**Turning phone dock: product brief**

**Who and why**
- People who film themselves alone: the phone must turn to follow them, or sweep a panorama.
- Sold by a consumer electronics brand and made under contract. The brand's app finds the face and steers the dock over Bluetooth.

**What it is**
- A small battery-driven dock that holds a phone and turns it about a vertical axis.

**Must do**
- Turn without end in both directions, at 50°/s or more.
- Carry phones of up to 300 g, 160 × 80 mm and 7 to 9 mm thick, upright or on their side.
- Let the user aim the phone by hand, from 15° back to 8° forward of upright. It stays where it is put.
- Take a phone in seconds, with nothing to screw or fit to it.
- Run for 4 hours on a charge.
- Show from the front that it is on or charging.

**Size and mass**
- Packed for a bag: within 95 × 85 × 52 mm.
- 150 g at most without a phone.

**Fits**
- Tables, and tripods with the 1/4-20 UNC screw of ISO 1222. People will carry it by its body with a 1 kg tripod hanging from it.
- Micro-USB B charging leads, with plug bodies up to 10.6 × 8.5 mm.

**Use and abuse**
- Dry rooms.
- Users will twist it by hand; that must not break the drive.
- It will fall from a 0.75 m table.

**Looks**
- White, with a copper-coloured accent to match the range.

**Volume and cost**
- 50,000 a year.
- €12 ex works, packed.

**Maker**
- A plastics moulder with a small press shop and an assembly line.
- No more than two slides in a mould.
- Line workers fit parts; they don't adjust them.

# The design

**What a leaning phone asks of a small dock**

The worst phone is 160 mm tall, 300 g and 9 mm thick. Standing upright in the holder, its centre is 86 mm above the hinge. Leaning 10° forward, that centre is 28 mm ahead of the dock's axis; leaning 20° back, it is 16 mm behind.

Turning needs little torque. Reaching 60°/s in 0.2 s with a phone on its side takes about 4 mN m. Bearing drag is 0.42 kg × 9.81 × 0.2 × 24 mm = 20 mN m.

**Where the height and width go**

1. *Everything electric turns.* With the battery and motor in a fixed base, the holder would sit on top of them. Floor 2.5, standing pack 31.7, roof 1.8 and folded holder 17 make 53 mm, over the limit before any bearing. Laid flat beside a central bearing of 8 mm radius, the pack's corners reach 46 mm from the axis, outside an 85 mm body. So the battery and motor stand in a raised back behind the holder. The body is 75 mm across and 46 mm high. No lead crosses the pan joint, so it turns endlessly without a slip ring.

2. *The holder folds.* Standing, its rear jaw reaches 53 mm, over the packed limit. Folded forward onto the front deck it stays below the 46 mm back, but overhangs the front by 8 mm.

3. *The hinge is 18 mm ahead of the axis.* This leaves the back free, and at the normal 5° lean brings the phone's centre to about 5 mm from the axis when upright, and 9 mm on its side.

**Turning it, and letting it be twisted**

4. *A brushed gearmotor beside the axis.* On the axis it would meet the holder's pocket. Standing 18 mm off, it drives a 12-tooth pinion round a fixed 60-tooth gear, module 0.5. That gives 60 rpm / 5 = 12 rpm, or 72°/s. The gearhead's 17 mN m becomes about 67 after losses, against 24 needed. The phone's picture closes the loop, so there is no encoder. The cost aim rules out a servo drive.

5. *Plastic bearings on a wide circle.* Six pads at 24 mm radius run on a greased PET washer. With the phone at 10° forward, the turning mass is centred 0.3 × 28 / 0.42 = 20 mm out, still inside the pads. An acetal retainer guides the chassis sleeve. A steel keeper washer stops lift-off, with 0.3 mm of end play.

6. *A clutch under the fixed gear.* A push of 5 N at the end of a phone on its side makes 0.4 N m, or 80 mN m at the gearhead: nearly five times its rating. A wave washer therefore presses the gear onto six ramps, 0.3 mm high, with 10 N/mm × 0.95 mm = 9.5 N. I estimate that it rides over at 0.18 N m. The retainer seats on a moulded shoulder, so nobody sets the spring.

**Holding the phone and aiming it**

7. *A sprung flap against a fixed jaw.* A plain slot wide enough for 9 mm leaves a 7 mm phone loose; a screw clamp is slow; a magnet needs a plate on most phones. The flap grips from 6.3 to 10.4 mm. Its spring gives 170 N mm on a 7 mm phone, so 170 / 16.5 = 10 N at the flap's ridge.
   - Forward at 10°: the phone asks 41 N mm about its foot; the flap gives 105.
   - Back at 20°: it asks 62 N mm about the jaw's top; the flap gives 84.

8. *Tilt by hand, in notches.* Driven tilt adds a motor, gears and a bridge, which the cost aim doesn't allow. A friction hinge needs setting. Here a 21 N spring presses a cam with 45° teeth at 2.9 mm mean radius into a fixed ring: 61 N mm before friction helps. At most the phone asks 40 N mm at 5° back (7 mm thick) and 29 at 10° forward (9 mm). At 20° back it asks 104, so there the cradle leans on the shell's wall.

9. *A steel path for the tilt torque.* The torque runs from the ring through a stainless pin into a 0.91 mm steel bracket with two M2 screws. The plastic shoulders only cover the pin's ends. The holder is built on the bench, and comes off by those two screws once the shell is open.

**Power and signals**

10. *Three AAA NiMH cells.* They store 3.6 V × 0.8 Ah = 2.9 Wh. Lithium is lighter, but needs cell protection and transport tests, and 38 g in the back is affordable within 150 g. The charger works without firmware.

11. *Leads and lamps.* The motor, battery and button leads have two, three and four ways, so none fits the wrong socket. A light guide brings the main board's lamps to a window in front. The charging socket is at the back, in an 11.6 × 9.2 mm recess that takes the largest plug body.

**Making 50,000 a year**

- Base, chassis, shell: moulded ABS. The base is moulded round the brass tripod nut, then painted copper. The shell needs two slides, for window and port.
- Fixed gear, retainer, detent cam: moulded acetal. Pinion, detent ring: moulded PA6, so that unlike plastics rub.
- Cradle, flap: moulded PC-ABS, with two slides each for the pin bores. The flap's TPE border is moulded on.
- Light guide, power button: moulded PC. Slot liner: pressed silicone.
- Hinge bracket, keeper washer: stamped steel. Hinge pin: cold headed. Detent and flap springs: coiled wire.
- Tripod nut: turned brass.
- Foot ring, thrust washer, battery pad: die-cut rubber, PET and foam.
- Boards: FR4.
- Bought: gearmotor, battery, wave washer, switch, connectors and 14 screws.

**Assembly and service**

1. Lay the thrust washer, gear and wave washer in the base. Turn the retainer until its key drops into the post.
2. Screw the motor to the chassis, press on the pinion, and lower both into mesh. Fit the keeper washer and centre screw.
3. Fit the main board and battery; plug in the motor and battery leads.
4. Build the holder. One stroke of the pin from the left joins it; a 0.3 mm shim, then drawn out, leaves the flap its end play. Hook the flap spring last.
5. Fit the light guide, pad, button, button board and holder to the shell.
6. Plug in the button lead, which is long enough for the shell to lift right off. Lower the shell.
7. Drive four screws through the base and test. Stick the foot ring over the holes; it peels off for service.

**Check against the brief**

- Endless turning: met on battery. The charging lead turns with the body, so the firmware is to keep the motor's bridge asleep while it is in.
- 50°/s: to be tested. The motor's rating gives 72 × 3.6 / 3.7 = 70°/s at 3.6 V and 72 × 3.1 / 3.7 = 60 at 3.1 V, so on a nearly empty pack the load may take off 10°/s; what it does take off is to be tested. A 50 rpm motor has about a fifth more torque, but would give only 50°/s there before load, and fall short under it.
- 300 g, 7 to 9 mm phones: met by calculation. Shut, the flap's tip is 7.3 mm from the jaw, so a thicker phone goes in edge first or with the flap pulled open.
- Aim: missed. In 15° steps the phone stays at 5° back and 10° forward, but not between them or at 15° back. The detent needs finer teeth, and a stronger spring for the 83 N mm asked at 15° back. At a friction of 0.2 its 45° teeth then turn at 83 × 1.2 / 0.8 = 125 N mm, but a forward push on the phone opens the flap at 105, so the flap's spring must be stronger too; all three have to be worked out. The notch at 20° back is to be tested: a phone's lower edge clears the shell there by less than 0.1 mm if it is sharp, so moulding errors can make it touch. The next notch, 25° forward, serves folding: a tall 300 g phone can tip the dock there. A stop at 10° forward must prevent that, released by hand to fold the empty holder; it costs a part, and its place and release have to be worked out.
- Loading in seconds: to be tested.
- 4 hours: to be tested. At an estimated 0.5 W the pack lasts 5.8 hours when new.
- Visible state: met, through the front window.
- Packed size: met, 83 × 75 × 46 mm against 95 × 85 × 52.
- 150 g: met on the estimate of 133 g.
- Tripod: met, 1/4-20 and 7 mm deep. Carrying 1 kg: to be tested at the centre screw's thread in ABS.
- Micro-USB: met, a 10.6 × 8.5 mm plug body in an 11.6 × 9.2 mm recess. The charger's timer and cell-count settings must be checked before boards are ordered.
- Twisting by hand: to be tested. The clutch still lets 180 / 5 = 36 mN m reach the gearhead, twice its rating: the motor's maker must confirm that it bears this, or the wave washer must be softer. The clutch's torque depends on friction, and 0.1 mm in the stack changes its spring force by a tenth.
- Fall: to be tested. Ribs at the battery's ends take its weight.
- Dry rooms: met. There are no seals, only a skirt against coarse dust.
- Colours: met, with white ABS and copper paint.
- €12: not costed. Parts, moulding, assembly and packing have to be priced before release. Hand tilt, the brushed motor and the absence of a slip ring and encoder serve it.
- Maker's limits: met, with two slides at most and nothing to adjust.

The tilt stop, finer detent and stronger detent and flap springs are still missing from the model below, and hold up its release.

design.py (build123d, millimetres) builds the pieces and their assembly, and ends with product, the parts list, where each made piece names the folder of its shop programs. Its other words: bodies: what moves as one, the first standing still; joins: how the copies of a body hold; joints: a tree, each at 0 in the pose drawn; holds_by: the pair that keeps a setting, or hand, or load; flexible: thin and springy; stops: copies that meet at the end of a range; couples: gears, screws, belts and cables; followers: pushed along until they touch; springs: their two ends; cables: drawn only; order: each copy with the way it comes from, and how far; show: about six seconds of the product at work; prop: only held or worked on; carries: the load of its use; yearly: how many are made in a year; spec: the ratings, loads, sizes and flows of such a product; drives: what moves each axis; tools: tool points with their payload. Part 1 of 2:

FILE: design.py
"""Rotating smartphone selfie dock: a battery-driven pan head with a folding, sprung telephone holder."""

from functools import cache
from math import acos, cos, degrees, pi, radians, sin, sqrt, tan

from build123d import *


body_r = 37.5
wall = 1.8
draft = 0.8  # degrees, on hidden faces

# Base
base_z, base_top = 0.7, 3.9
floor_z = base_z + wall
foot_r, foot_t = (26, 33), 1.0
thrust_r, thrust_t, thrust_z = (22.3, 25.5), 1.0, 2.2
seat_d = 14.4  # carries the fixed gear; its shoulder sets the clutch's spring
post_d, post_top, post_draft, post_wall = 11.7, 15.8, 0.55, 1.5
tripod_d, tripod_pitch = 6.35, 1.27  # ISO 1222 tripod socket, 1/4-20 UNC
nut_d, nut_l, nut_groove = 8.5, 7.0, (7.5, 3.0, 1.1)  # groove: diameter, start, width
nut_z = 0.2  # a tripod's plate bears on the nut, and so can't bow the floor and pinch the sleeve
access_d = 5.4
keeper_d, keeper_bore, keeper_t = 16, 2.4, 1.2
bush_d, bush_top, flange_r, flange_t = 13.6, 16.0, 12.2, 1.1  # the retainer: a flanged bush over the post
lock_w, lock_h, lock_r, lock_play = 1.6, 3.2, 4.8, 0.3  # the retainer's key: it is in the post's slot before the wave washer is pressed

# Pan drive
module, gear_teeth, pinion_teeth, shift, backlash = 0.5, 60, 12, 0.3, 0.14
ratio = gear_teeth / pinion_teeth
centres = module * (gear_teeth + pinion_teeth) / 2
gear_face, gear_web = 3.2, 1.5
ramps, ramp_h, ramp_r, ramp_angle = 6, 0.3, (8.2, 11.5), 40  # overload clutch
wave_r, wave_t, waves, wave_gap = (9, 12), 0.15, 3, 0.85  # 9.5 N fitted, 12.5 N on top of the ramps
seat_top = floor_z + gear_web + wave_gap
relief_r, relief_t = (12.1, 14.7), 0.5  # in the base's floor, for the gear's gate mark
pinion_z, pinion_face, pinion_l, pinion_hub = 3.0, 3.2, 6.6, 5.6
motor_angle, motor_z = 159, 13.0
motor_xy = (centres * cos(radians(motor_angle)), centres * sin(radians(motor_angle)))
motor_l, motor_holes, shaft_d, shaft_flat = 24, 9, 3.0, 2.5  # N20 gearmotor face

# Chassis
plate_z, plate_t, plate_r = 6.5, 1.6, 35.4
plate_top, skirt_z = plate_z + plate_t, thrust_z + thrust_t
sleeve_d, sleeve_top, sleeve_wall = bush_d + 0.2, bush_top - 0.3, 1.3  # greased
tower_circle, tower_r, tower_bore, tower_roof = 29.5, 3.7, 2.4, 1.4
towers = [(side * tower_circle * sin(radians(a)), -tower_circle * cos(radians(a)), top) for a, top in ((50, 13.2), (104, 34.4)) for side in (-1, 1)]
boss_r, pilot_d, screw_hole = 2.4, 1.75, 2.5  # for 2.2 thread-forming screws
key_w = 1.2  # clocks the shell on the chassis

# Shell
shell_z, deck_z, top_z, taper = 4.3, 23.1, 46, 3
slope_y, slope_angle, sweep_r, crest_r, rim_r = -10.1, 23, 4, 3, 1.0
shoulder_r, shoulder_y, shoulder_z, shoulder_draft = 34.9, -20.8, 32.2, 2
shoulder_fall = 4.5  # degrees: the top falls away under the telephone's foot
pocket_x = 26.5  # 0.9 more on each side than the flap needs, for the hinge bracket's ears
window_w, window_h, window_z = 2.4, 5.8, 11.9
port_size, port_recess, port_y = (8.2, 3.2), (11.6, 9.2), 36.3  # micro-USB B plug and its largest body, 10.6 x 8.5
button_d, button_y, button_travel = 7, 28.5, 0.25
button_lift = 0.3  # free over its flange, so that the shell can't hold the switch down

# Holder: its pieces are built round the hinge pin, which lies along X
hinge_y, hinge_z = -18, 28.8
cradle_lean, flap_lean = 5, 22
tilt_back, tilt_fold, flap_closes, flap_opens = 15, 113, 2.5, 12  # the grip goes from 6.3 to 10.4 mm; shut, the tips stand 7.3 apart
barrel_r, leaf_t = 5.3, 2.8
bare_r, panel_y, panel_z = 5.1, -5.35, 1.3  # the barrel between the borders; the panel's face and its lower edge
pip_x, pip_d = -9.5, 0.7  # in the barrel's underside
trough_r, leaf_back = 4.0, -3.2
flap_arch = (25.1, 19.3, 44, 4)  # half width, height, arch radius, corner radius
groove_arch = (21.1, 17.4, 35.5, 3.4)
panel_arch = (20.7, 16.5, 36.5, 3)
skin, grip_z = 1.0, 10  # of the soft border over the flap's frame, and where its grip face starts
ridge_z, lead_in = 16.5, 36  # the grip face presses along a ridge, and slopes away above it to let the telephone in
cap_x, cap_r = 25.25, 3.4
hub_x, arm_x, arm_l = 19.5, -17.5, 7.9  # the left hub is wider, and carries the arm that the spring presses
jaw_arch = (25, 25, 44, 4)  # stands 8 above the ridge, which therefore presses the telephone flat on it
slot_floor, slot_back, slot_front, liner_t = 6.2, 9.7, 3.5, 1.0
lip_x, lip_y, lip_h, lip_angle, shelf_z = 17.2, 0, 2, 40, 3.95  # wedges the foot of a 7 to 9 mm telephone against the jaw
jaw_back, cradle_under, heel_z = 12.9, 3.1, 0.5
knuckle_r, knuckle_w, knuckle_x, lug_r, rib_w = 3.7, 3.4, (-4.6, 17.65), 5.0, 1.3
pegs, peg_d = ((-15, 12), (0, 20), (15, 12)), 2.2

# Hinge bracket and pin
bracket_t, bracket_bend, bracket_y, ear_x, ear_r = 0.91, 0.8, (3.4, 10.4), 25.4, 3.2
bracket_z = deck_z - hinge_z
bracket_screws, bracket_thread, collar_h = [(side * 20.4, 7) for side in (-1, 1)], (2, 0.4), 0.7
pin_d, pin_neck, pin_tip, pin_proud = 3.6, 3.2, 2.8, 0.6  # it steps down to the right, so that each knurl meets only its own hole
pin_play, pin_press = 0.15, 0.05
pin_x = ear_x + bracket_t

# Tilt detent
notches, notch_x, notch_tip, notch_r = 24, 11.4, 0.17, 2.2
cam_r, cam_l, cam_hub, cam_cup = 3.6, 5.8, 0.5, 1
tail_y, tail_z, tail_t, tail_w, tail_play, keel_y = 10.2, 1.5, 1.8, 3, 0.12, 8  # keys the cam to the cradle within 0.7 degrees
ring_l = knuckle_x[1] - knuckle_w / 2 - 0.04 - notch_x
detent_wire, detent_d, detent_coils, detent_free = 0.7, 5.3, 6, 14.6  # 21 N fitted, which holds 61 N mm before friction helps
detent_x = knuckle_x[0] + knuckle_w / 2 + 0.03
detent_l = notch_x - cam_l + cam_cup - detent_x

# Flap spring
coil_wire, coil_r, coil_pitch, coil_preload = 1.3, 2.6, 1.35, 38  # 170 N mm fitted: 10 N on a 7 mm telephone
coil_x, coil_legs, coil_angles = -16.4, (10, 6.9), (90, 314)  # legs and where they leave: on the cradle, on the flap
toe_r, toe_l = 1.7, 2.4  # the flap's leg ends in a toe that lies on the arm
coil_turn = 6 * 360 + coil_angles[1] - flap_lean - coil_angles[0] + cradle_lean
coil_l = coil_pitch * coil_turn / 360
leg_x, ledge_y = coil_x + coil_l, 7  # where the other leg is hooked under the cradle's floor

# Electrics
board_z, board_t, board_r, board_front = 9.6, 1.2, 34.5, 32.3
board_top = board_z + board_t
board_screws = ((-18, -6), (18, -8), (-11.3, 27.6))
sockets = {"Motor": (2, 12.9, 4, 90), "Battery": (3, 20.1, 4, 90), "Button": (4, 9.6, 27.6, 180)}  # JST GH: ways, x, y, turn
plug_z, plug_top = board_top + 1.6, board_top + 7.3
usb_y, port_z = 34.9, board_top + 1.3
usb_edge = usb_y - 0.7  # the board ends here, so that the flared mouth of the micro-USB socket (Molex 105017-0001) hangs over it
lamp_y = -30.3
backstop_y, backstop_size = -33.25, (5.6, 1.3, 3.7)  # keeps the light guide in its window
battery_l, battery_t, battery_h, battery_y, battery_z = 45, 10.7, 31.7, 18.5, 11.2  # three AAA cells in a sleeve
saddle_x, saddle_t, saddle_h = 17, 1.2, 3.4
cheek_t, cheek_top = 1.4, 28  # keep the battery upright while the shell is lowered
end_rib_t, end_rib_z = 1.5, 22.5  # on the shell's wall: they take the battery's weight in a fall
pad_size = (24, 8, 2)
strip_z, strip_screw_x, strip_y = 37.4, 10.5, 27.9  # button board
strip_top, switch_h = strip_z + board_t, 1.6
lead_y, lead_pitch = 26.1, 2.0

phone_l, phone_h, phone_t, phone_x = 82.5, 38.4, 7, -1.1
screen_l, screen_h = 63, 34.5

UP = (Align.CENTER, Align.CENTER, Align.MIN)


def rise(length, angle):
    return length * tan(radians(angle))


def polar(r, angle):
    return r * cos(radians(angle)), r * sin(radians(angle))


def wall_r(z):
    """The shell's outer radius at a height."""
    return body_r - rise(z - shell_z, taper)


def outline(plane, *points):
    """A closed outline; a third number rounds that corner."""
    with BuildSketch(plane) as s:
        Polygon(*[p[:2] for p in points], align=None)
        for x, y, r in (p for p in points if len(p) > 2):
            fillet(s.vertices().sort_by_distance((x, y, 0))[0], r)
    return s.sketch


def ring(radii, z0, z1):
    """The section of a ring about Z."""
    return outline(Plane.XZ, (radii[0], z0), (radii[1], z0), (radii[1], z1), (radii[0], z1))


def peg(x, y, z0, z1, r, angle=draft, mode=Mode.ADD):
    """A drafted boss or hole from z0 to its narrow end at z1, where its radius is r."""
    wide = r + rise(abs(z1 - z0), angle)
    with Locations((x, y, min(z0, z1))):
        Cone(*((wide, r) if z1 > z0 else (r, wide)), abs(z1 - z0), align=UP, mode=mode)


def arch(half, height, radius, corner, bottom=-10, inset=0):
    """A jaw's outline in XZ: straight sides under an arch."""
    with BuildSketch(Plane.XZ) as s:
        with Locations((0, height - radius)):
            Circle(radius - inset)
        with Locations((0, bottom)):
            Rectangle(2 * (half - inset), 2 * height, align=(Align.CENTER, Align.MIN), mode=Mode.INTERSECT)
        fillet([v for v in s.vertices() if v.Y > bottom + 1 and abs(v.X) > half - inset - 0.01], corner - inset)
    return s.sketch


def along_x(d, x0, x1, mode=Mode.ADD):
    """A round bar or bore on the hinge's axis."""
    with Locations((x0, 0, 0)):
        Cylinder(d / 2, x1 - x0, rotation=(0, 90, 0), align=UP, mode=mode)


def gear_outline(teeth, moved, z):
    """Involute teeth of 20 degrees, one of them on +X."""
    pitch, alpha = module * teeth / 2, radians(20)
    base, tip, root = pitch * cos(alpha), pitch + module * (1 + moved), pitch - module * (1.25 - moved)
    involute = lambda a: tan(a) - a
    half = lambda r: degrees((module * (pi / 2 + 2 * moved * tan(alpha)) - backlash / 2) / (2 * pitch) + involute(alpha) - involute(acos(min(base / r, 1))))
    start = max(base, root)
    flank = (start, (start + tip) / 2, tip)
    with BuildSketch(Plane.XY.offset(z)) as s:
        with BuildLine():
            for a in (k * 360 / teeth for k in range(teeth)):
                for side in (-1, 1):
                    ThreePointArc(*[polar(r, a + side * half(r)) for r in flank])
                    if root < base:
                        Line(polar(root, a + side * half(base)), polar(base, a + side * half(base)))
                Line(polar(tip, a - half(tip)), polar(tip, a + half(tip)))
                Line(polar(root, a + half(start)), polar(root, a + 360 / teeth - half(start)))
        make_face()
    return s.sketch


def ramp_ridges(radii):
    """The clutch's radial ramps, standing on z = 0."""
    top, foot = 0.3, 0.3 + rise(ramp_h, 90 - ramp_angle)
    with BuildPart() as p:
        for k in range(ramps):
            plane = Plane.YZ.rotated((0, 0, k * 360 / ramps)).offset(radii[0])
            extrude(outline(plane, (-foot, 0), (foot, 0), (top, ramp_h), (-top, ramp_h)), radii[1] - radii[0], dir=plane.z_dir)
    return p.part


def notch_grooves(way, phase):
    """The V grooves between face teeth at x = 0 that look along way * X."""
    dip = tan(pi / notches) / 2
    with BuildPart() as p:
        for k in range(notches):
            y, z = polar(1, phase + k * 360 / notches)
            along = Vector(-way * dip, y, z)
            plane = Plane(origin=along * 1.5, x_dir=(0, z * way, -y * way), z_dir=along)
            up = plane.y_dir.X * way
            extrude(outline(plane, (0, 0), (0.6, 0.6 * up), (-0.6, 0.6 * up)), cam_r - 1.1, dir=plane.z_dir)
    return p.part


# ---------------------------------------------------------------- base


def make_base():
    """Moulded round the tripod nut; the post is cored from above, round the centre screw's boss."""
    with BuildPart() as p:
        nut_top, seat_r, tip_r = nut_z + nut_l, seat_d / 2, post_d / 2 - rise(post_top - seat_top, post_draft)
        roof = nut_top + post_wall
        revolve(outline(
            Plane.XZ, (nut_d / 2 - 0.5, base_z), (body_r - 0.35, base_z, 0.7), (body_r, base_top), (body_r - 1.6, base_top), (body_r - 1.7, floor_z, 0.5),
            (seat_r + 0.03, floor_z), (seat_r, seat_top - 0.2), (seat_r - 0.2, seat_top), (post_d / 2, seat_top), (tip_r, post_top - 0.5), (tip_r - 0.5, post_top),
            (tip_r - post_wall, post_top), (tip_r - post_wall - 0.1, roof, 0.4), (boss_r, roof, 0.4), (boss_r - 0.1, post_top), (0, post_top), (0, nut_top), (nut_d / 2 - 0.5, nut_top)))
        with Locations((0, 0, nut_z)):
            add(make_tripod_nut(), mode=Mode.SUBTRACT)
        half, low = (lock_w + lock_play) / 2, bush_top - lock_h - lock_play
        side = ((half - rise(lock_h, draft), low), (half, post_top - 0.5), (half + 0.5, post_top))
        extrude(outline(Plane.YZ.offset(boss_r + 1), *side, *[(-y, z) for y, z in side[::-1]]), post_d / 2 - boss_r, dir=(1, 0, 0), mode=Mode.SUBTRACT)  # the key's slot, with a lead-in
        revolve(ring((foot_r[0] - 0.15, foot_r[1] + 0.15), 0, foot_t), mode=Mode.SUBTRACT)
        revolve(ring((thrust_r[0] - 0.15, thrust_r[1] + 0.15), thrust_z, base_top), mode=Mode.SUBTRACT)
        revolve(ring(relief_r, floor_z - relief_t, floor_z), mode=Mode.SUBTRACT)
        with Locations((0, 0, floor_z)):
            add(ramp_ridges(ramp_r))
        peg(0, 0, post_top, post_top - 6.3, pilot_d / 2 - 0.05, mode=Mode.SUBTRACT)  # pilot of the centre screw
        for x, y, _ in towers:  # the driver's way to the shell screws
            peg(x, y, base_z, floor_z, access_d / 2, mode=Mode.SUBTRACT)
    return p.part


def make_foot_ring():
    with BuildPart() as p:
        revolve(ring(foot_r, 0, foot_t))
    return p.part


def make_thrust_washer():
    with BuildPart() as p:
        revolve(ring(thrust_r, 0, thrust_t))
    return p.part


def make_tripod_nut():
    """Knurled outside; it stands in the base's mould, and the plastic fills the knurl and the groove."""
    with BuildPart() as p:
        Cylinder(nut_d / 2, nut_l, align=UP)
        chamfer(p.edges().filter_by(GeomType.CIRCLE), 0.3)
        revolve(ring((nut_groove[0] / 2, nut_d), nut_groove[1], nut_groove[1] + nut_groove[2]), mode=Mode.SUBTRACT)
        Cylinder(tripod_d / 2, nut_l, align=UP, mode=Mode.SUBTRACT)
    return p.part


def make_fixed_gear():
    with BuildPart() as p:
        with Locations(Rot(0, 0, motor_angle + 180 / gear_teeth)):
            add(extrude(gear_outline(gear_teeth, -shift, 0), gear_face, dir=(0, 0, 1), mode=Mode.PRIVATE))
        bore = seat_d / 2 + 0.09
        revolve(outline(Plane.XZ, (0, 0), (bore + 0.3, 0), (bore, 0.3), (bore, gear_web), (12.5, gear_web, 0.4), (12.6, gear_face), (0, gear_face)), mode=Mode.SUBTRACT)
        add(ramp_ridges((ramp_r[0] - 0.3, ramp_r[1] + 0.3)), mode=Mode.SUBTRACT)
    return p.part


def make_wave_washer():
    """As fitted, its troughs on the gear and its crests under the retainer."""
    with BuildPart() as p:
        for half in range(2 * waves):
            angles = [(half + k / 8) * 180 / waves for k in range(9)]
            heights = [(wave_gap - wave_t) * (1 - cos(radians(waves * a))) / 2 for a in angles]
            loft([ring(wave_r, z, z + wave_t).rotate(Axis.Z, a) for a, z in zip(angles, heights)])
    return p.part


def make_retainer():
    """The centre screw clamps it on the base's shoulder: its flange loads the wave washer, and the chassis runs on its outside."""
    high, bore, r = bush_top - seat_top, post_d / 2 + 0.04, bush_d / 2
    slim = rise(high, post_draft)
    with BuildPart() as p:
        revolve(outline(
            Plane.XZ, (bore + 0.3, 0), (flange_r, 0), (flange_r - 0.02, flange_t), (r, flange_t, 0.3), (r - slim, high - 0.3), (r - slim - 0.3, high), (bore - slim, high), (bore, 0.3)))
        with BuildSketch(Plane.XY.offset(high)):  # the key
            with Locations((lock_r, 0)):
                Rectangle(bore + 0.2 - lock_r, lock_w, align=(Align.MIN, Align.CENTER))
        extrude(amount=-lock_h, taper=draft)
    return p.part


def make_keeper_washer():
    with BuildPart() as p:
        revolve(ring((keeper_bore / 2, keeper_d / 2), 0, keeper_t))
    return p.part


# ---------------------------------------------------------------- chassis and drive


def well(z0, z1, r):
    """The motor's well, drafted up to the radius r."""
    with BuildPart() as p:
        with BuildSketch(Plane((*motor_xy, z0))):
            SlotCenterToCenter(4.8, 2 * (r + rise(z1 - z0, draft)))
        extrude(amount=z1 - z0, taper=draft)
    return p.part


def saddles(z0, z1):
    """Two ribs from z0 to z1 that the battery's round edge lies in."""
    with BuildPart() as p:
        with BuildSketch(Plane.XY.offset(z0)):
            with Locations((-saddle_x, battery_y), (saddle_x, battery_y)):
                Rectangle(saddle_t + 0.1, battery_t + 2.8)
        extrude(amount=abs(z1 - z0), dir=(0, 0, z1 - z0), taper=0.6)
        with BuildSketch(Plane.YZ):
            with Locations((battery_y, battery_z + battery_h / 2 + 0.15)):
                SlotOverall(battery_h + 0.3, battery_t + 0.2, rotation=90)
        extrude(amount=battery_l, both=True, mode=Mode.SUBTRACT)
    return p.part


@cache
def chassis_hollows():
    """The rooms in the towers and under the motor, open from below."""
    with BuildPart() as p:
        for x, y, top in towers:
            peg(x, y, plate_z, top - tower_roof, tower_bore, 0.6)
        add(well(plate_z, motor_z - tower_roof, 4.2))
    return p.part


def make_chassis():
    with BuildPart() as p:
        bore, hub = sleeve_d / 2, sleeve_d / 2 + sleeve_wall
        revolve(outline(
            Plane.XZ, (bore + 0.4, plate_z), (plate_r - 1.65, plate_z, 0.5), (plate_r - 1.55, skirt_z), (plate_r, skirt_z), (plate_r - 0.07, plate_top - 0.5), (plate_r - 0.55, plate_top),
            (hub + 0.05, plate_top, 0.5), (hub - 0.1, sleeve_top), (bore - rise(sleeve_top - plate_z, post_draft), sleeve_top), (bore, plate_z + 0.4)))
        pad_r = sum(thrust_r) / 2
        pad = outline(Plane.XZ, (pad_r - 0.7, skirt_z), (pad_r + 0.7, skirt_z), (pad_r + 0.75, plate_z), (pad_r - 0.75, plate_z))
        for k in range(6):  # pads that run on the thrust washer
            revolve(pad.rotate(Axis.Z, motor_angle + 15 + 60 * k), revolution_arc=30)
        for x, y, top in towers:
            peg(x, y, plate_z, top, tower_r, 0.6)
        add(well(plate_z, motor_z, 5.5))
        with BuildSketch(Plane.XY.offset(plate_top)):  # ties the well to the tower beside it
            with Locations((towers[2][0] + 4.3, 6.8)):
                Rectangle(3.4, 4.4)
        extrude(amount=motor_z - plate_top - 1, taper=draft)
        add(saddles(plate_top, battery_z + saddle_h))
        front, end = battery_y - battery_t / 2 - 0.02, battery_l / 2 + 0.2
        with BuildSketch(Plane.XY.offset(plate_top)):  # stops at the battery's ends
            with Locations(*[(side * (end + cheek_t / 2), front - cheek_t / 2) for side in (-1, 1)]):
                Rectangle(cheek_t, 9, align=(Align.CENTER, Align.MIN))
        extrude(amount=10, taper=0.6)
        with BuildSketch(Plane.XY.offset(plate_top)):  # cheeks before and behind it
            with Locations(*[(side * (saddle_x + end + 0.8) / 2, front) for side in (-1, 1)]):
                Rectangle(end - saddle_x + 2.6, cheek_t, align=(Align.CENTER, Align.MAX))
            with Locations(*[(side * (saddle_x + 0.2), 2 * battery_y - front) for side in (-1, 1)]):
                Rectangle(cheek_t + 0.4, 3.2, align=(Align.CENTER, Align.MIN))
        extrude(amount=cheek_top - plate_top, taper=0.55)
        with BuildSketch(Plane((0, backstop_y, plate_top))):
            Rectangle(*backstop_size[:2])
        extrude(amount=backstop_size[2], taper=2)
        for x, y in board_screws:
            peg(x, y, plate_top, board_z, boss_r + 0.1)
            peg(x, y, plate_z, board_z - 5.6, boss_r - 0.2)
            peg(x, y, board_z, board_z - 5.6, pilot_d / 2 - 0.04, mode=Mode.SUBTRACT)
        add(chassis_hollows(), mode=Mode.SUBTRACT)
        for x, y, top in towers:
            peg(x, y, top - tower_roof, top, screw_hole / 2, mode=Mode.SUBTRACT)
        for dx, r in ((0, 2.08), (-motor_holes / 2, 0.9), (motor_holes / 2, 0.9)):
            peg(motor_xy[0] + dx, motor_xy[1], motor_z - tower_roof, motor_z, r, mode=Mode.SUBTRACT)
        with BuildSketch(Plane.XY.offset(plate_top)):  # for the shell's key
            with Locations((plate_r, 0)):
                Rectangle(1.2, key_w + 0.6)
        extrude(amount=plate_top - shell_z + 0.3, dir=(0, 0, -1), taper=draft, mode=Mode.SUBTRACT)
    return p.part


def make_gearmotor():
    """Its face at z = 0, the shaft pointing down."""
    with BuildPart() as p:
        Box(12, 10, 9, align=UP)
        fillet(p.edges().filter_by(Axis.Z), 0.8)
        with BuildSketch(Plane.XY.offset(9)):
            Circle(6)
            Rectangle(12, 10, mode=Mode.INTERSECT)
        extrude(amount=motor_l - 9)
        with Locations((0, 0, motor_l)):
            Cylinder(2.4, 1, align=UP)
            with GridLocations(8.4, 0, 2, 1):
                Box(0.3, 1.5, 1.6, align=UP)
        with Locations((0, 0, -0.7)):
            Cylinder(2, 0.7, align=UP)
            Cylinder(shaft_d / 2 + 0.02, 4.7, align=UP, mode=Mode.SUBTRACT)
        with GridLocations(motor_holes, 0, 2, 1):
            Cylinder(0.8, 2.4, align=UP, mode=Mode.SUBTRACT)
    return p.part


def make_motor_shaft():
    with BuildPart() as p:
        with Locations((0, 0, -10)):
            Cylinder(shaft_d / 2, 13.95, align=UP)
            chamfer(p.edges().sort_by(Axis.Z)[0], 0.2)
        with Locations((shaft_flat - shaft_d / 2, 0, -10)):
            Box(2, 4, 8, align=(Align.MIN, Align.CENTER, Align.MIN), mode=Mode.SUBTRACT)
    return p.part


def make_pinion():
    with BuildPart() as p:
        extrude(gear_outline(pinion_teeth, shift, 0), pinion_face, dir=(0, 0, 1))
        peg(0, 0, pinion_face, pinion_l, pinion_hub / 2)
        with BuildSketch():
            Circle(shaft_d / 2 - 0.03)
            with Locations((shaft_flat - shaft_d / 2 - 0.02, 0)):
                Rectangle(2, 4, align=(Align.MIN, Align.CENTER), mode=Mode.SUBTRACT)
        extrude(amount=pinion_l, mode=Mode.SUBTRACT)
        with Locations((0, 0, pinion_l - 0.8)):
            Cone(0.95, 1.75, 0.8, align=UP, mode=Mode.SUBTRACT)
    return p.part


# ---------------------------------------------------------------- shell


def drum(inset):
    """The shell's body: a cone, cut down to the deck in front and sloping up to the back above the shoulders."""
    foot = slope_y + inset / cos(radians(slope_angle)) - rise(inset, slope_angle)
    deck, top = deck_z - inset, top_z - inset
    with BuildPart() as p:
        peg(0, 0, shell_z, top_z + 1, wall_r(top_z + 1) - inset, taper)
        side = outline(Plane.YZ, (-40, 0), (40, 0), (40, top), (foot + rise(top - deck, slope_angle), top, crest_r - inset), (foot, deck, sweep_r + inset), (-40, deck))
        extrude(side, 40, both=True, mode=Mode.INTERSECT)
        cone = p.faces().filter_by(GeomType.CONE)[0]
        fillet([e for e in cone.edges() if e.bounding_box().min.Z > shell_z + 1], 0.5 if inset else rim_r)
    return p.part


def tier(inset, front):
    """The step that the two shoulders are cut from."""
    top = shoulder_z - inset
    with BuildPart() as p:
        peg(0, 0, deck_z - 3, top + 1, shoulder_r - inset - rise(top + 1 - deck_z, shoulder_draft), shoulder_draft)
        lean = lambda z: front + rise(z - deck_z, shoulder_draft)
        extrude(outline(Plane.YZ, (lean(10), 10), (-2, 10), (-2, top - rise(-2 - lean(top), shoulder_fall)), (lean(top), top)), 40, both=True, mode=Mode.INTERSECT)
        if not inset:
            fillet([e for e in p.edges() if e.center().Z > deck_z and e.center().Y < -3], 0.8)
    return p.part


def pocket(grow):
    """The holder's room; the cradle leans on its back wall at the last notch."""
    lean, floor, top = cradle_lean + tilt_back, deck_z - wall, top_z + 1
    back = lambda z: hinge_y + (jaw_back + grow) / cos(radians(lean)) + rise(z - hinge_z, lean)
    side = lambda z: pocket_x + grow + rise(z - deck_z, 0.6)
    with BuildPart() as p:
        extrude(outline(Plane.YZ, (-23, floor), (back(floor), floor), (back(top), top), (-23, top)), 40, both=True)
        extrude(outline(Plane.XZ, (-side(0), 0), (side(0), 0), (side(50), 50), (-side(50), 50)), 40, both=True, mode=Mode.INTERSECT)
        fillet([e for e in p.edges() if e.center().Y > -10 and floor + 1 < e.center().Z < top - 1], 1 + grow / 2)
    return p.part


@cache
def shell_skin():
    with BuildPart() as p:
        add(drum(0))
        add(tier(0, shoulder_y))
        fillet(p.edges(Select.NEW), 0.6)
        add(pocket(0), mode=Mode.SUBTRACT)
        fillet([e for e in p.edges(Select.NEW) if e.center().Y > -22.9], 0.4)
        half = pocket_x + 0.4
        extrude(outline(Plane.XY.offset(deck_z), (-half, -23.1), (half, -23.1), (half, 0), (-half, 0)), wall + 1, dir=(0, 0, -1))  # the deck runs on into the pocket
        with BuildSketch(Plane.XY.offset(hinge_z - pin_tip / 2 - 0.4)):  # room for the pin's point
            with Locations((pocket_x, hinge_y)):
                RectangleRounded(2 * pin_proud + 0.2, pin_tip + 0.5, 0.5)
        extrude(amount=8, taper=-1, mode=Mode.SUBTRACT)
    return p.part


@cache
def shell_room():
    """The hollow of the shell, round its bosses and ribs."""
    with BuildPart() as p:
        add(drum(wall))
        add(tier(wall, hinge_y + 3.6))
        add(pocket(wall), mode=Mode.SUBTRACT)
        ceiling = top_z - wall
        bosses = [(x, y, z, deck_z if y < 0 else top_z) for x, y, z in towers] + [(x, strip_y, strip_top, top_z) for x in (-strip_screw_x, strip_screw_x)]
        for x, y, z, roof in bosses:
            peg(x, y, roof, z, boss_r - 0.2, mode=Mode.SUBTRACT)
            peg(x, y, z, roof - 1.4, pilot_d / 2 - 0.06, 0.5)
        add(saddles(ceiling, battery_z + battery_h + 0.3 - saddle_h), mode=Mode.SUBTRACT)
        with BuildPart(mode=Mode.SUBTRACT):  # end ribs, with a lead-in
            with BuildSketch(Plane((0, battery_y, ceiling))):
                with Locations(*[(side * (battery_l / 2 + 0.2 + 5), 0) for side in (-1, 1)]):
                    Rectangle(10, end_rib_t)
            extrude(amount=end_rib_z - ceiling, taper=0.55)
            extrude(outline(Plane.XZ, (-battery_l / 2 - 2, end_rib_z), (battery_l / 2 + 2, end_rib_z), (battery_l / 2 - 2, end_rib_z + 8), (2 - battery_l / 2, end_rib_z + 8)), 30, both=True, mode=Mode.SUBTRACT)
        key = outline(Plane.XZ, (plate_r - 0.35, shell_z), (body_r, shell_z), (body_r, 16), (plate_r - 0.6, 16))
        extrude(key, key_w / 2, both=True, mode=Mode.SUBTRACT)
    return p.part


def window_bore(play, y0, y1):
    with BuildPart() as p:
        with BuildSketch(Plane.XZ.offset(-y0)):
            with Locations((0, window_z)):
                SlotOverall(window_h + play, window_w + play, rotation=90)
        extrude(amount=y0 - y1)
    return p.part


def port_bore():
    """The charging port, and the flat that the plug's body lies against."""
    with BuildPart() as p:
        with BuildSketch(Plane.XZ.offset(-port_y)):
            with Locations((0, port_z)):
                RectangleRounded(*port_recess, 1.2)
        extrude(amount=-3)
        with BuildSketch(Plane.XZ.offset(-port_y)):
            with Locations((0, port_z)):
                RectangleRounded(*port_size, 0.8)
        extrude(amount=2)
    return p.part


def top_holes():
    """For the power button, and in the deck for the bracket's two collars and screws."""
    with BuildPart() as p:
        peg(0, button_y, top_z, top_z - wall, button_d / 2 + 0.15, 1)
        for x, y in bracket_screws:
            peg(x, hinge_y + y, deck_z, deck_z - collar_h - 0.15, (bracket_thread[0] + bracket_t) / 2 + 0.1)
            peg(x, hinge_y + y, deck_z, deck_z - wall, bracket_thread[0] / 2 + 0.2)
    return p.part


def make_shell():
    with BuildPart() as p:
        add(shell_skin())
        add(shell_room(), mode=Mode.SUBTRACT)
        add(window_bore(0, -34, -39), mode=Mode.SUBTRACT)
        add(port_bore(), mode=Mode.SUBTRACT)
        add(top_holes(), mode=Mode.SUBTRACT)
    return p.part


def make_light_guide():
    """A plug in the window, a flange behind the wall, and a prism over the two lamps."""
    cone = lambda r0, r1: outline(Plane.XZ, (wall_r(5) - r0, 5), (wall_r(5) - r1, 5), (wall_r(20) - r1, 20), (wall_r(20) - r0, 20))
    with BuildPart() as p:
        add(window_bore(0.05, -34.8, -39))
        revolve(cone(0.1, wall + 0.5), mode=Mode.INTERSECT)
        with BuildPart():  # flange
            with BuildSketch(Plane.XZ.offset(33)):
                with Locations((0, window_z)):
                    RectangleRounded(6, window_h + 1.2, 1)
            extrude(amount=4)
            revolve(cone(wall, wall + 1.1), mode=Mode.INTERSECT)
        low, high = port_z + 0.2, window_z + window_h / 2
        with BuildPart():  # prism
            with BuildSketch(Plane.XZ.offset(34.6)):
                with Locations((0, (low + high) / 2)):
                    Rectangle(3.6, high - low)
            extrude(amount=-(34.6 + lamp_y + 1.1), taper=1)
            split(bisect_by=Plane((0, lamp_y + 0.3, (low + high) / 2), z_dir=(0, -1, -1)))
    return p.part


def make_power_button():
    """Its top at z = 0, flush with the shell."""
    r, flange, stem = button_d / 2, -wall - button_lift, top_z - strip_top - switch_h
    with BuildPart() as p:
        revolve(outline(
            Plane.XZ, (0, 0), (r - 0.03, 0, 0.4), (r, flange), (r + 1, flange), (r + 1, flange - 1), (r - 1.05, flange - 1), (r - 1.1, -1.3),
            (1.0, -1.3), (0.9, -stem), (0, -stem)))
    return p.part


# ---------------------------------------------------------------- holder


ridge_y = (slot_back - phone_t - ridge_z * sin(radians(flap_lean - cradle_lean))) / cos(radians(flap_lean - cradle_lean))
toe = Vector(0, *polar(coil_r, coil_angles[1])) + Vector(0, *polar(coil_legs[1], coil_angles[1] + 90))
arm_top = toe.Z - coil_wire / 2


def leaf_side(r, back, blend):
    """The flap seen from its end: a barrel, and a leaf flush with its front."""
    with BuildSketch(Plane.YZ) as s:
        Circle(r)
        with Locations((-r, 0)):
            Rectangle(r + back, 25, align=(Align.MIN, Align.MIN))
        fillet(s.vertices().sort_by_distance((back, sqrt(r * r - back * back), 0))[0], blend)
    return s.sketch


def mouth(inset):
    """What the lead-in takes off the back of the flap's crown."""
    y = lambda z: ridge_y - inset - rise(z - ridge_z, lead_in)
    return outline(Plane.YZ, (y(14), 14), (5, 14), (5, 22), (y(22), 22))


def trough():
    """The barrel's hollow between the hubs."""
    with BuildPart() as p:
        with BuildSketch(Plane.YZ):
            Circle(trough_r)
            with Locations((leaf_back, 0)):
                Rectangle(12, 25, align=(Align.MIN, Align.MIN))
            Rectangle(9, 14, align=(Align.MIN, Align.CENTER))
        extrude(amount=hub_x + 1, both=True)
        end = lambda y: hub_x + rise(y, 0.6)
        extrude(outline(Plane.XY, (-end(-6), -6), (end(-6), -6), (end(10), 10), (-end(10), 10)), 30, both=True, mode=Mode.INTERSECT)
    return p.part


def spring_arm():
    """Widens the left hub, and reaches back under the spring's toe."""
    outer = -panel_arch[0]
    with BuildPart() as p:
        with BuildSketch(Plane.YZ.offset(outer)):
            Circle(knuckle_r)
            Polygon((0, knuckle_r), (leaf_back - 0.3, knuckle_r + 0.04), (-4.5, 0), (-3, -3.3), (0, -4.5), align=None)
            Polygon((0, 0), polar(knuckle_r, -51), (arm_l, arm_top - 0.9), (arm_l, arm_top - 0.01), (0, arm_top + 0.06), align=None)
        extrude(amount=arm_x - outer)
        extrude(outline(Plane.XY, (outer, -6), (arm_x, -6), (arm_x - rise(16, 0.6), 10), (outer + rise(16, 0.6), 10)), 10, both=True, mode=Mode.INTERSECT)
        chamfer(p.edges().filter_by(Axis.Y, tolerance=1.5).sort_by_distance((arm_x, arm_l - 2, arm_top))[0], 0.5)
    return p.part


@cache
def flap_blank():
    """The flap before its pin holes: the grey panel over the barrel, and the frame that the border grips."""
    with BuildPart() as p:
        with BuildSketch(Plane.YZ):
            Circle(bare_r)
            Rectangle(8, 14, align=(Align.MIN, Align.CENTER), mode=Mode.SUBTRACT)
            with Locations((leaf_back, 0)):
                Rectangle(8, 8, align=(Align.MIN, Align.MIN), mode=Mode.SUBTRACT)
                Rectangle(bare_r + leaf_back, panel_z + 1, align=(Align.MAX, Align.MIN))
        extrude(amount=panel_arch[0], both=True)
        with BuildPart() as panel:
            extrude(Pos(0, leaf_back, 0) * arch(*panel_arch, bottom=panel_z), leaf_back - panel_y, dir=(0, -1, 0))
            fillet(panel.faces().sort_by(Axis.Y)[0].edges().filter_by(lambda e: e.center().Z > panel_z + 0.1), 0.4)
        with BuildPart():
            extrude(leaf_side(barrel_r - skin, leaf_back, 2), 30, both=True)
            extrude(arch(*flap_arch, inset=skin), 10, both=True, mode=Mode.INTERSECT)
            extrude(mouth(0.7), 30, both=True, mode=Mode.SUBTRACT)
            with Locations((0, 0, groove_arch[1] + 0.25)):
                Box(60, 20, 5, align=UP, mode=Mode.SUBTRACT)
        along_x(2 * cap_r, -cap_x, cap_x)
        add(trough(), mode=Mode.SUBTRACT)
        add(spring_arm())
        with Locations((pip_x, *polar(bare_r + 0.15, 255))):
            Sphere(pip_d / 2, mode=Mode.SUBTRACT)
    return p.part


def make_flap():
    with BuildPart() as p:
        add(flap_blank())
        along_x(pin_d + pin_play, -cap_x, arm_x + 1, Mode.SUBTRACT)
        along_x(pin_neck + pin_play, hub_x - 1, cap_x, Mode.SUBTRACT)
        chamfer([e for e in p.edges().filter_by(GeomType.CIRCLE) if e.radius < 2 and abs(e.center().X) > cap_x - 0.1], 0.3)
    return p.part


@cache
def flap_envelope():
    with BuildPart() as p:
        extrude(leaf_side(barrel_r, leaf_t - barrel_r, 4), 30, both=True)
        extrude(arch(*flap_arch), 10, both=True, mode=Mode.INTERSECT)
        fillet([e for e in p.edges() if abs(e.center().X) > flap_arch[0] - 0.01 and e.geom_type == GeomType.CIRCLE and e.center().Z < 0], 0.9)
        with BuildPart():  # the ridge
            extrude(outline(Plane.YZ, (leaf_back, ridge_z - 4), (ridge_y, ridge_z - 1), (ridge_y, ridge_z + 1), (leaf_back, ridge_z + 1)), 30, both=True)
            extrude(arch(*flap_arch, inset=skin), 10, both=True, mode=Mode.INTERSECT)
        extrude(mouth(0), 30, both=True, mode=Mode.SUBTRACT)
    return p.part


def border_window():
    """Where the border leaves the panel and the barrel bare; behind the panel it runs on as the grip face."""
    with BuildPart() as p:
        extrude(arch(*groove_arch), 10, both=True)
        with Locations((0, leaf_back - 0.5, grip_z)):
            Box(60, 20, 20, align=(Align.CENTER, Align.MIN, Align.MIN), mode=Mode.SUBTRACT)
    return p.part


def make_flap_border():
    with BuildPart() as p:
        add(flap_envelope())
        add(border_window(), mode=Mode.SUBTRACT)
        add(flap_blank(), mode=Mode.SUBTRACT)
    return p.part


jaw_parting = jaw_back - 0.6
lug_angle = 270 - flap_lean + flap_opens + cradle_lean
knuckle_heel = (polar(lug_r, lug_angle), polar(lug_r, lug_angle + 13), (jaw_parting, heel_z))
seats = ((coil_x + 4, coil_r + coil_wire / 2), (detent_x + 3, detent_d / 2), (notch_x + 1.5, cam_r))  # ribs that keep coil, spring and ring on the axis until the pin is in


def slot(inset):
    """The telephone's slot, or with an inset the liner's bed."""
    floor = lambda y: slot_floor - inset + rise(y - slot_back, 0.6)
    return outline(Plane.YZ, (-10, floor(-10)), (slot_back + inset, floor(slot_back + inset), 0.3 + inset / 2), (slot_back + inset, 30), (-10, 30))


def leg_way(x0, x1, y1):
    """A notch from the front through the slot's floor."""
    slant = rise(y1 + 5, 0.6)
    with BuildPart() as p:
        extrude(outline(Plane.XY.offset(cradle_under - 0.2), (x0 - slant, -5), (x1 + slant, -5), (x1, y1), (x0, y1)), 6, dir=(0, 0, 1))
    return p.part


def web(side, x, width):
    """A drafted plate of that outline across the hinge."""
    half = lambda y: width / 2 + rise(y, 0.6)
    with BuildPart() as p:
        extrude(side, 30, both=True)
        extrude(outline(Plane.XY, (x - half(-5), -5), (x + half(-5), -5), (x + half(13), 13), (x - half(13), 13)), 10, both=True, mode=Mode.INTERSECT)
    return p.part


def make_cradle():
    """The slot's floor and the rear jaw on two knuckles; the flap closes on the shelf's edge and opens to the lugs."""
    shut = flap_lean + flap_closes - cradle_lean
    edge = lambda z: leaf_back / cos(radians(shut)) + rise(z, shut)
    heel = (*knuckle_heel[1:], (jaw_parting, cradle_under + 1), (slot_front + 0.1, slot_floor - liner_t - 0.3))
    with BuildSketch(Plane.YZ) as side:
        Circle(knuckle_r)
        Polygon((0, -3), polar(knuckle_r - 0.2, lug_angle), knuckle_heel[0], *heel, polar(knuckle_r, 109), align=None)
    with BuildPart() as p:
        jaw = Pos(0, jaw_parting, 0) * arch(*jaw_arch, bottom=cradle_under)
        extrude(jaw, jaw_parting - slot_front, dir=(0, -1, 0), taper=0.6)
        extrude(jaw, jaw_back - jaw_parting, dir=(0, 1, 0), taper=30)
        with Locations(Rot(40, 0, 0)):  # clears the flap's hubs
            Box(60, 2 * (barrel_r + 0.3), 20, mode=Mode.SUBTRACT)
        extrude(outline(Plane.YZ, (edge(shelf_z + 0.07), shelf_z + 0.07), (5, shelf_z), (5, slot_floor), (edge(slot_floor), slot_floor)), lip_x, both=True)  # the shelf
        extrude(slot(liner_t), 30, both=True, mode=Mode.SUBTRACT)
        # The flap spring goes in slack; once the pin is home its leg is pushed down this notch, and springs sideways into a groove under the floor.
        add(leg_way(leg_x - 2.6, leg_x - 1, slot_back + liner_t - 0.2), mode=Mode.SUBTRACT)
        add(leg_way(leg_x - 2, leg_x + 0.8, ledge_y), mode=Mode.SUBTRACT)
        with Locations((leg_x, 0, coil_r)):
            Cylinder(coil_wire / 2 + 0.02, 2 * coil_legs[0] + 0.6, rotation=(90, 0, 0), mode=Mode.SUBTRACT)
        for x in knuckle_x:
            add(web(side.sketch, x, knuckle_w))
        for x, r in seats:
            with BuildPart():
                add(web(outline(Plane.YZ, *heel, (knuckle_heel[1][0], shelf_z + 0.5)), x, rib_w))
                along_x(2 * r + 0.3, x - 2, x + 2, Mode.SUBTRACT)
        tail_x = notch_x - cam_hub - tail_w / 2 - 0.2
        add(web(outline(Plane.YZ, (keel_y, heel_z - 2), *heel[1:3], (keel_y, cradle_under + 1)), tail_x + 0.4, tail_w + 4.4))  # the keel that the cam's tail slides in
        with Locations((tail_x, keel_y, tail_z)):
            Box(tail_w + 1, 2 * (tail_y + 0.4 - keel_y), tail_t + tail_play, mode=Mode.SUBTRACT)
        for x, d in zip(knuckle_x, (pin_d, pin_neck)):
            along_x(d + pin_play, x - knuckle_w, x + knuckle_w, Mode.SUBTRACT)
        with Locations(Plane.XZ.offset(-jaw_back).reverse()):
            with Locations(*[(x, -z) for x, z in pegs]):
                CounterBoreHole(peg_d / 2, peg_d / 2 + 0.6, 1.1, jaw_back - slot_back)
    return p.part


def make_slot_liner():
    """Pads the slot's floor and the rear jaw, with a lip in front; three headed pegs button it to the cradle."""
    with BuildPart() as p:
        extrude(slot(liner_t), 30, both=True)
        with BuildPart(mode=Mode.INTERSECT):
            extrude(Pos(0, slot_front, 0) * arch(*jaw_arch, inset=0.4), 10, dir=(0, 1, 0))
            with Locations((0, lip_y, 0)):
                Box(2 * lip_x, 5, slot_floor, align=(Align.CENTER, Align.MIN, Align.MIN))
        extrude(slot(0), 30, both=True, mode=Mode.SUBTRACT)
        foot, crest = slot_back - phone_t, slot_floor + lip_h - 0.1
        extrude(outline(Plane.YZ, (lip_y, slot_floor - 0.1 - liner_t / 2), (foot + 0.1 / tan(radians(lip_angle)), slot_floor - 0.2), (foot - lip_h / tan(radians(lip_angle)), crest), (lip_y, crest)), lip_x, both=True)
        add(leg_way(leg_x - 2.6, leg_x + 0.8, slot_back - 0.4), mode=Mode.SUBTRACT)
        r, root, neck = peg_d / 2, slot_back + liner_t, jaw_back - 1.1
        for x, z in pegs:
            head = outline(Plane.XY.offset(z), (x, root), (x + r, root), (x + r, neck), (x + r + 0.4, neck), (x + r + 0.4, neck + 0.4), (x + r - 0.1, neck + 1), (x, neck + 1))
            revolve(head, Axis((x, 0, z), (0, 1, 0)))
    return p.part


ear = ((bracket_y[0], -ear_r, 0.5), (-ear_r, -ear_r, 3), (-ear_r, ear_r, 3), (2, ear_r, 3), (bracket_y[1], -2.6, 1))  # seen along the pin, from front to back
ear_holes = {-1: pin_d + 0.1, 1: pin_tip - pin_press}


def make_hinge_bracket():
    """Carries the holder as one unit and takes the detent's torque into the deck, where its two tapped collars locate it."""
    outer, top = ear_x + bracket_t, bracket_z + bracket_t
    with BuildPart() as p:
        extrude(outline(
            Plane.XZ, (-outer, 5), (-outer, bracket_z, bracket_bend + bracket_t), (outer, bracket_z, bracket_bend + bracket_t), (outer, 5),
            (ear_x, 5), (ear_x, top, bracket_bend), (-ear_x, top, bracket_bend), (-ear_x, 5)), 12, both=True)
        extrude(outline(Plane.YZ, (bracket_y[0], bracket_z - 1), *ear, (bracket_y[1], bracket_z - 1)), 30, both=True, mode=Mode.INTERSECT)
        for side, d in ear_holes.items():
            along_x(d, side * outer - 2, side * outer + 2, Mode.SUBTRACT)
        with Locations(*[(x, y, bracket_z - collar_h) for x, y in bracket_screws]):
            Cylinder((bracket_thread[0] + bracket_t) / 2, collar_h, align=UP)
            Cylinder(bracket_thread[0] / 2, collar_h + bracket_t, align=UP, mode=Mode.SUBTRACT)
    return p.part


pin_profile = (  # along the pin, and radius
    (-pin_x, 0), (-pin_x, pin_d / 2 - 0.15), (0.15 - pin_x, pin_d / 2), (notch_x - 0.5, pin_d / 2), (notch_x - 0.1, pin_neck / 2), (ear_x - 0.1, pin_neck / 2), (ear_x, pin_tip / 2),
    (pin_x + 0.05, pin_tip / 2), (pin_x + pin_proud, pin_tip / 2 - 0.4), (pin_x + pin_proud, 0))
pin_knurls = ((notch_x + 0.3, notch_x + ring_l - 0.6), (ear_x, pin_x))


def make_hinge_pin():
    """One stroke from the left, against an anvil behind the right ear, sets its two knurls in the detent ring and in that ear.

    A forked shim of 0.3 lies between the right knuckle and the flap's hub during the stroke, and is then drawn out: it leaves the flap its end play.
    """
    with BuildPart() as p:
        revolve(outline(Plane.XY, *pin_profile), Axis.X)
    return p.part


def make_detent_ring():
    """Stands still on the pin's knurl, its back on the right knuckle; the middle of its teeth is at x = 0."""
    bore = (pin_neck - pin_press) / 2
    with BuildPart() as p:
        revolve(outline(
            Plane.XY, (0.7, bore), (0.3, bore + 0.4), (0.3, notch_r), (-notch_tip, notch_r), (-notch_tip, cam_r), (cam_hub, cam_r), (ring_l, cam_r - 0.05), (ring_l, bore + 0.2), (ring_l - 0.2, bore)), Axis.X)
        add(notch_grooves(-1, 180 / notches), mode=Mode.SUBTRACT)
    return p.part


def make_detent_cam():
    """Turns with the cradle by its tail, and slides back over the ring's teeth; the middle of its own is at x = 0. A cup in its back takes the spring."""
    bore, cup, low, high = (pin_d + pin_play) / 2, detent_d / 2 + 0.05, tail_z - tail_t / 2, tail_z + tail_t / 2
    with BuildPart() as p:
        with BuildSketch(Plane.YZ.offset(-cam_hub)):
            Polygon((2, -2.6), (keel_y - 0.5, low), (tail_y - 0.3, low), (tail_y, low + 0.3), (tail_y, high - 0.3), (tail_y - 0.3, high), (2, high), align=None)
        extrude(amount=-tail_w)
        revolve(outline(
            Plane.XY, (-0.3, bore), (-0.3, notch_r), (notch_tip, notch_r), (notch_tip, cam_r), (-cam_hub, cam_r), (-cam_l, cam_r - 0.05), (-cam_l, cup), (cam_cup - cam_l, cup),
            (cam_cup - cam_l, bore + 0.3), (cam_cup - cam_l + 0.3, bore)), Axis.X)
        add(notch_grooves(1, cradle_lean), mode=Mode.SUBTRACT)
    return p.part


def make_detent_spring():
    with BuildPart() as p:
        revolve(ring((detent_d / 2 - detent_wire, detent_d / 2), 0, detent_l))
    return p.part


coil_ends = [(Vector(x, *polar(coil_r, angle)), Vector(0, *polar(1, angle + way)))
             for x, angle, way in ((leg_x, coil_angles[0] - cradle_lean, -90), (coil_x, coil_angles[1] - flap_lean, 90))]


def make_flap_spring():
    with BuildPart() as p:
        with BuildSketch(Plane.YZ.offset(coil_x - coil_wire / 2)):
            Circle(coil_r + coil_wire / 2 + 0.02)
            Circle(coil_r - coil_wire / 2 - 0.02, mode=Mode.SUBTRACT)
        extrude(amount=coil_l + coil_wire)
        root, way = coil_ends[0]
        with Locations(Plane(root, z_dir=way)):
            Cylinder(coil_wire / 2 - 0.01, coil_legs[0], align=UP)
        root, way = coil_ends[1]
        knee = root + way * coil_legs[1]
        with BuildLine() as leg:
            FilletPolyline(root, knee, knee - Vector(toe_r + toe_l, 0, 0), radius=toe_r)
        with BuildSketch(Plane(root, z_dir=way)):
            Circle(coil_wire / 2 - 0.01)
        sweep(path=leg.line)
    return p.part


# ---------------------------------------------------------------- boards, battery and plugs


@cache
def main_board_outline():
    """A C round the sleeve: the radio in front, the plugs at the right, and a tail under the battery to the charging socket."""
    with BuildSketch() as s:
        add(outline(
            Plane.XY, (-17.9, -40), (17.9, -40), (17.9, -14.2, 1), (24, -14.2, 1), (24, 10.8, 1), (15.6, 10.8, 1), (15.6, usb_edge), (-15.6, usb_edge), (-15.6, 12.8, 1),
            (-8, 12.8, 1), (-8, 8.5, 1), (8.5, 8.5, 6), (8.5, -8.5, 6), (-8.5, -8.5, 6), (-8.5, -1, 1), (-22, -1, 1), (-22, -14.2, 1), (-17.9, -14.2, 1)))
        with Locations((0, (board_r - board_front) / 2)):
            Circle((board_r + board_front) / 2, mode=Mode.INTERSECT)
    return s.sketch


def make_main_board():
    with BuildPart() as p:
        extrude(main_board_outline(), board_t, dir=(0, 0, 1))
        with Locations(*board_screws):
            Cylinder(screw_hole / 2, board_t, align=UP, mode=Mode.SUBTRACT)
    return p.part


def button_board_outline():
    return outline(Plane.XY, (-14, 24.6, 1), (14, 24.6, 1), (14, 29.6), (11.4, 31.2), (-11.4, 31.2), (-14, 29.6))


def make_button_board():
    with BuildPart() as p:
        extrude(button_board_outline(), board_t, dir=(0, 0, 1))
        with Locations((-strip_screw_x, strip_y), (strip_screw_x, strip_y)):
            Cylinder(screw_hole / 2, board_t, align=UP, mode=Mode.SUBTRACT)
    return p.part


def make_switch():
    with BuildPart() as p:
        Box(3, 2.5, 1.2, align=UP)
        with Locations((0, 0, 0.65)):
            Cylinder(0.78, 1, align=UP, mode=Mode.SUBTRACT)
    return p.part


def make_switch_plunger():
    with BuildPart() as p:
        with Locations((0, 0, 0.65 + button_travel)):
            Cylinder(0.75, switch_h - 0.65 - button_travel, align=UP)
    return p.part


def make_usb_socket():
    """Micro-USB B, its mouth of 6.9 x 1.85 at y = 0."""
    with BuildPart() as p:
        extrude(outline(Plane.XZ, (-3, 0), (3, 0), (3.75, 0.9), (3.75, 2.5, 0.4), (-3.75, 2.5, 0.4), (-3.75, 0.9)), 5.4, dir=(0, -1, 0))
        extrude(outline(Plane.XZ, (-2.8, 0.33), (2.8, 0.33), (3.45, 1.08), (3.45, 2.18), (-3.45, 2.18), (-3.45, 1.08)), 3.6, dir=(0, -1, 0), mode=Mode.SUBTRACT)
        with Locations((0, -2.2, 1.55)):
            Box(5, 3, 0.6)
    return p.part


def plug_outline(ways, z, play):
    """A JST GH plug from above, with the rib that keys it."""
    with BuildSketch(Plane.XY.offset(z)) as s:
        Rectangle(1.25 * (ways + 1) + play, 2.4 + play)
        with Locations((0, 1.3)):
            Rectangle(1.25 * ways - 0.5 + play, 0.8 + play)
    return s.sketch

def make_socket(ways):
    with BuildPart() as p:
        Box(1.25 * ways + 3.25, 4.25, 4.05, align=UP)
        extrude(plug_outline(ways, plug_z - board_top, 0), 4, mode=Mode.SUBTRACT)
    return p.part


def make_plug(ways):
    with BuildPart() as p:
        extrude(plug_outline(ways, 0, 0.04), plug_top - plug_z)
    return p.part


def make_battery():
    with BuildPart() as p:
        with BuildSketch(Plane.YZ):
            with Locations((0, battery_h / 2)):
                SlotOverall(battery_h, battery_t, rotation=90)
        extrude(amount=battery_l / 2, both=True)
        fillet(p.faces().filter_by(Axis.X).edges(), 0.8)
    return p.part


def make_battery_pad():
    with BuildPart() as p:
        with BuildSketch():
            RectangleRounded(*pad_size[:2], 1)
        extrude(amount=pad_size[2])
    return p.part


# ---------------------------------------------------------------- telephone and screws


def screen_outline():
    with BuildSketch(Plane.XZ) as s:
        with Locations((-0.4, phone_h / 2 - 0.3)):
            Rectangle(screen_l, screen_h)
    return s.sketch


def make_phone():
    """Its face at y = 0, its lower edge at z = 0."""
    with BuildPart() as p:
        with BuildSketch(Plane.XZ):
            RectangleRounded(phone_l, phone_h, 4.6, align=(Align.CENTER, Align.MIN))
        extrude(amount=-phone_t)
        fillet(p.faces().sort_by(Axis.Y)[-1].edges(), 4)
        fillet(p.faces().sort_by(Axis.Y)[0].edges(), 0.6)
        extrude(screen_outline(), -0.5, mode=Mode.SUBTRACT)
        with BuildSketch(Plane.XZ):
            with Locations((0, phone_h / 2)):  # seam between glass and frame
                RectangleRounded(phone_l - 1.6, phone_h - 1.6, 3.8)
                RectangleRounded(phone_l - 2.2, phone_h - 2.2, 3.5, mode=Mode.SUBTRACT)
            with Locations((-36.1, 32.8)):
                Circle(1.4)
                Circle(0.8, mode=Mode.SUBTRACT)
            with Locations((-36.6, 18.2)):
                SlotOverall(11, 1.7, rotation=90)
            with Locations((-38.9, 18.2)):
                SlotOverall(4.6, 1.9, rotation=90)
        extrude(amount=-0.4, mode=Mode.SUBTRACT)
        with BuildSketch(Plane.YZ.offset(-phone_l / 2)):  # notches in its left end
            for z, length in ((10.6, 3), (21.6, 5.5)):
                with Locations((2.6, z)):
                    RectangleRounded(2.8, length, 1)
        extrude(amount=1, mode=Mode.SUBTRACT)
    return p.part


def make_phone_screen():
    with BuildPart() as p:
        extrude(screen_outline(), -0.5)
    return p.part


def make_screw(d, length, head_d, head_h, point, tip):
    """A cross-recessed pan head screw."""
    with BuildPart() as p:
        revolve(outline(Plane.XZ, (0, -length), (tip / 2, -length), (d / 2, point - length), (d / 2, 0), (head_d / 2, 0), (head_d / 2, head_h, head_h * 0.5), (0, head_h)))
        with Locations((0, 0, head_h)):
            for turn in (0, 90):
                Box(head_d * 0.55, d * 0.2, head_h, rotation=(0, 0, turn), mode=Mode.SUBTRACT)
    return p.part


# ---------------------------------------------------------------- places

on_pin = Location((0, hinge_y, hinge_z))
on_cradle = on_pin * Rot(-cradle_lean, 0, 0)
on_flap = on_pin * Rot(-flap_lean, 0, 0)
on_phone = on_cradle * Pos(phone_x, slot_back - phone_t, slot_floor)
on_shaft = Location((*motor_xy, 0), (0, 0, motor_angle + 180))
socket_at = {name: Location((x, y, board_top), (0, 0, turn)) for name, (_, x, y, turn) in sockets.items()}
plug_at = {name: at * Pos(0, 0, plug_z - board_top) for name, at in socket_at.items()}
upward = Rot(180, 0, 0)

upright = lambda lean: [0, *polar(1, 90 - lean)]
hinge = [0, hinge_y, hinge_z]
coil_tips = [list(root + way * leg + Vector(hinge)) for (root, way), leg in zip(coil_ends, coil_legs)]

if __name__ == "__main__":
    small_screw, motor_screw = make_screw(2.2, 6.5, 4.2, 1.8, 1.75, 0.4), make_screw(1.6, 3, 3.2, 1.3, 0.2, 1.2)
    bracket_screw = make_screw(2, 3, 4, 1.6, 0.25, 1.5)
    assembly = Compound(children=[
        Location() * make_base(),  # Base-1
        Location() * make_foot_ring(),  # Foot ring-1
        Location((0, 0, nut_z)) * make_tripod_nut(),  # Tripod nut-1
        Location((0, 0, thrust_z)) * make_thrust_washer(),  # Thrust washer-1
        Location((0, 0, floor_z)) * make_fixed_gear(),  # Fixed gear-1
        Location((0, 0, floor_z + gear_web)) * make_wave_washer(),  # Wave washer-1
        Location((0, 0, seat_top)) * make_retainer(),  # Retainer-1
        Location((0, 0, bush_top)) * make_keeper_washer(),  # Keeper washer-1
        Location((0, 0, bush_top + keeper_t)) * small_screw,  # Centre screw-1
        Location() * make_chassis(),  # Chassis-1
        Location((*motor_xy, motor_z)) * make_gearmotor(),  # Gearmotor-1
        on_shaft * Pos(0, 0, motor_z) * make_motor_shaft(),  # Motor shaft-1
        on_shaft * Pos(0, 0, pinion_z) * make_pinion(),  # Pinion-1
        *[Location((motor_xy[0] + side * motor_holes / 2, motor_xy[1], motor_z - tower_roof)) * upward * motor_screw for side in (-1, 1)],  # Motor screw
        Location((0, 0, board_z)) * make_main_board(),  # Main board-1
        *[Location((x, y, board_top)) * small_screw for x, y in board_screws],  # Board screw
        Location((0, usb_y, board_top)) * make_usb_socket(),  # USB socket-1
        socket_at["Motor"] * make_socket(sockets["Motor"][0]),  # Motor socket-1
        socket_at["Battery"] * make_socket(sockets["Battery"][0]),  # Battery socket-1
        socket_at["Button"] * make_socket(sockets["Button"][0]),  # Button socket-1
        plug_at["Motor"] * make_plug(sockets["Motor"][0]),  # Motor plug-1
        plug_at["Battery"] * make_plug(sockets["Battery"][0]),  # Battery plug-1
        plug_at["Button"] * make_plug(sockets["Button"][0]),  # Button plug-1
        Location((0, battery_y, battery_z)) * make_battery(),  # Battery-1
        Location() * make_shell(),  # Shell-1
        Location((0, battery_y, top_z - wall - pad_size[2])) * make_battery_pad(),  # Battery pad-1
        Location() * make_light_guide(),  # Light guide-1
        Location((0, button_y, top_z)) * make_power_button(),  # Power button-1
        Location((0, 0, strip_z)) * make_button_board(),  # Button board-1
        Location((0, button_y, strip_top)) * make_switch(),  # Tact switch-1
        Location((0, button_y, strip_top)) * make_switch_plunger(),  # Switch plunger-1
        *[Location((side * strip_screw_x, strip_y, strip_z)) * upward * small_screw for side in (-1, 1)],  # Board screw
        *[Location((x, y, top - tower_roof)) * upward * small_screw for x, y, top in towers],  # Shell screw
        on_pin * make_hinge_bracket(),  # Hinge bracket-1
        *[Location((x, hinge_y + y, deck_z - wall)) * upward * bracket_screw for x, y in bracket_screws],  # Bracket screw
        on_pin * make_hinge_pin(),  # Hinge pin-1
        on_pin * Pos(notch_x, 0, 0) * make_detent_ring(),  # Detent ring-1
        on_cradle * Pos(notch_x, 0, 0) * make_detent_cam(),  # Detent cam-1
        on_pin * Location((detent_x, 0, 0), (0, 90, 0)) * make_detent_spring(),  # Detent spring-1
        on_pin * make_flap_spring(),  # Flap spring-1
        on_cradle * make_cradle(),  # Cradle-1
        on_cradle * make_slot_liner(),  # Slot liner-1
        on_flap * make_flap(),  # Flap-1
        on_flap * make_flap_border(),  # Flap border-1
        on_phone * make_phone(),  # Phone-1
        on_phone * make_phone_screen(),  # Phone screen-1
    ])


def made(folder, material, finish, **more):
    return {"folder": folder, "material": material, "finish": finish, **more}


def core(plug, way, d, colour, *points):
    """One core of a lead, from its way in a plug."""
    start = (plug_at[plug] * Pos(1.25 * (way - (sockets[plug][0] - 1) / 2), 0, plug_top - plug_z)).position
    return {"d": d, "finish": f"{colour} plastic", "through": [["body", list(start), Z], *[["body", list(at), list(heading)] for at, heading in points]]}


X, Y, Z, LEFT, DOWN = [1, 0, 0], [0, 1, 0], [0, 0, 1], [-1, 0, 0], [0, 0, -1]
motor_top = motor_z + motor_l + 1.6
service_loop = ((2, 22, LEFT), (-12, 22, LEFT), (-14.6, 24.6, Z), (-12, 27.2, X), (12, 27.2, X), (14.6, 29.8, Z), (12, 32.4, LEFT))  # lets the shell lift right off before it is unplugged
gearmotor = "N20 DC gear motor 3.7 V 250:1 60 rpm, 0.5 A stall, with suppression capacitor"
tact_switch = "tact switch B3U-1000P 3 x 2.5 x 1.6, 1.5 N, 12 V 50 mA"

product = {
    "name": "Selfie robot, rotating smartphone dock",
    "yearly": 50000,
    "pieces": {
        "Base": made("base", "ABS", "#b9825f paint"),
        "Foot ring": made("foot_ring", "rubber", "black rubber"),
        "Tripod nut": made("tripod_nut", "brass C360", "brass", threads=[{"male": False, "d": tripod_d, "pitch": tripod_pitch, "from": [0, 0, 0], "to": [0, 0, nut_l]}]),
        "Thrust washer": made("thrust_washer", "PET", "white plastic"),
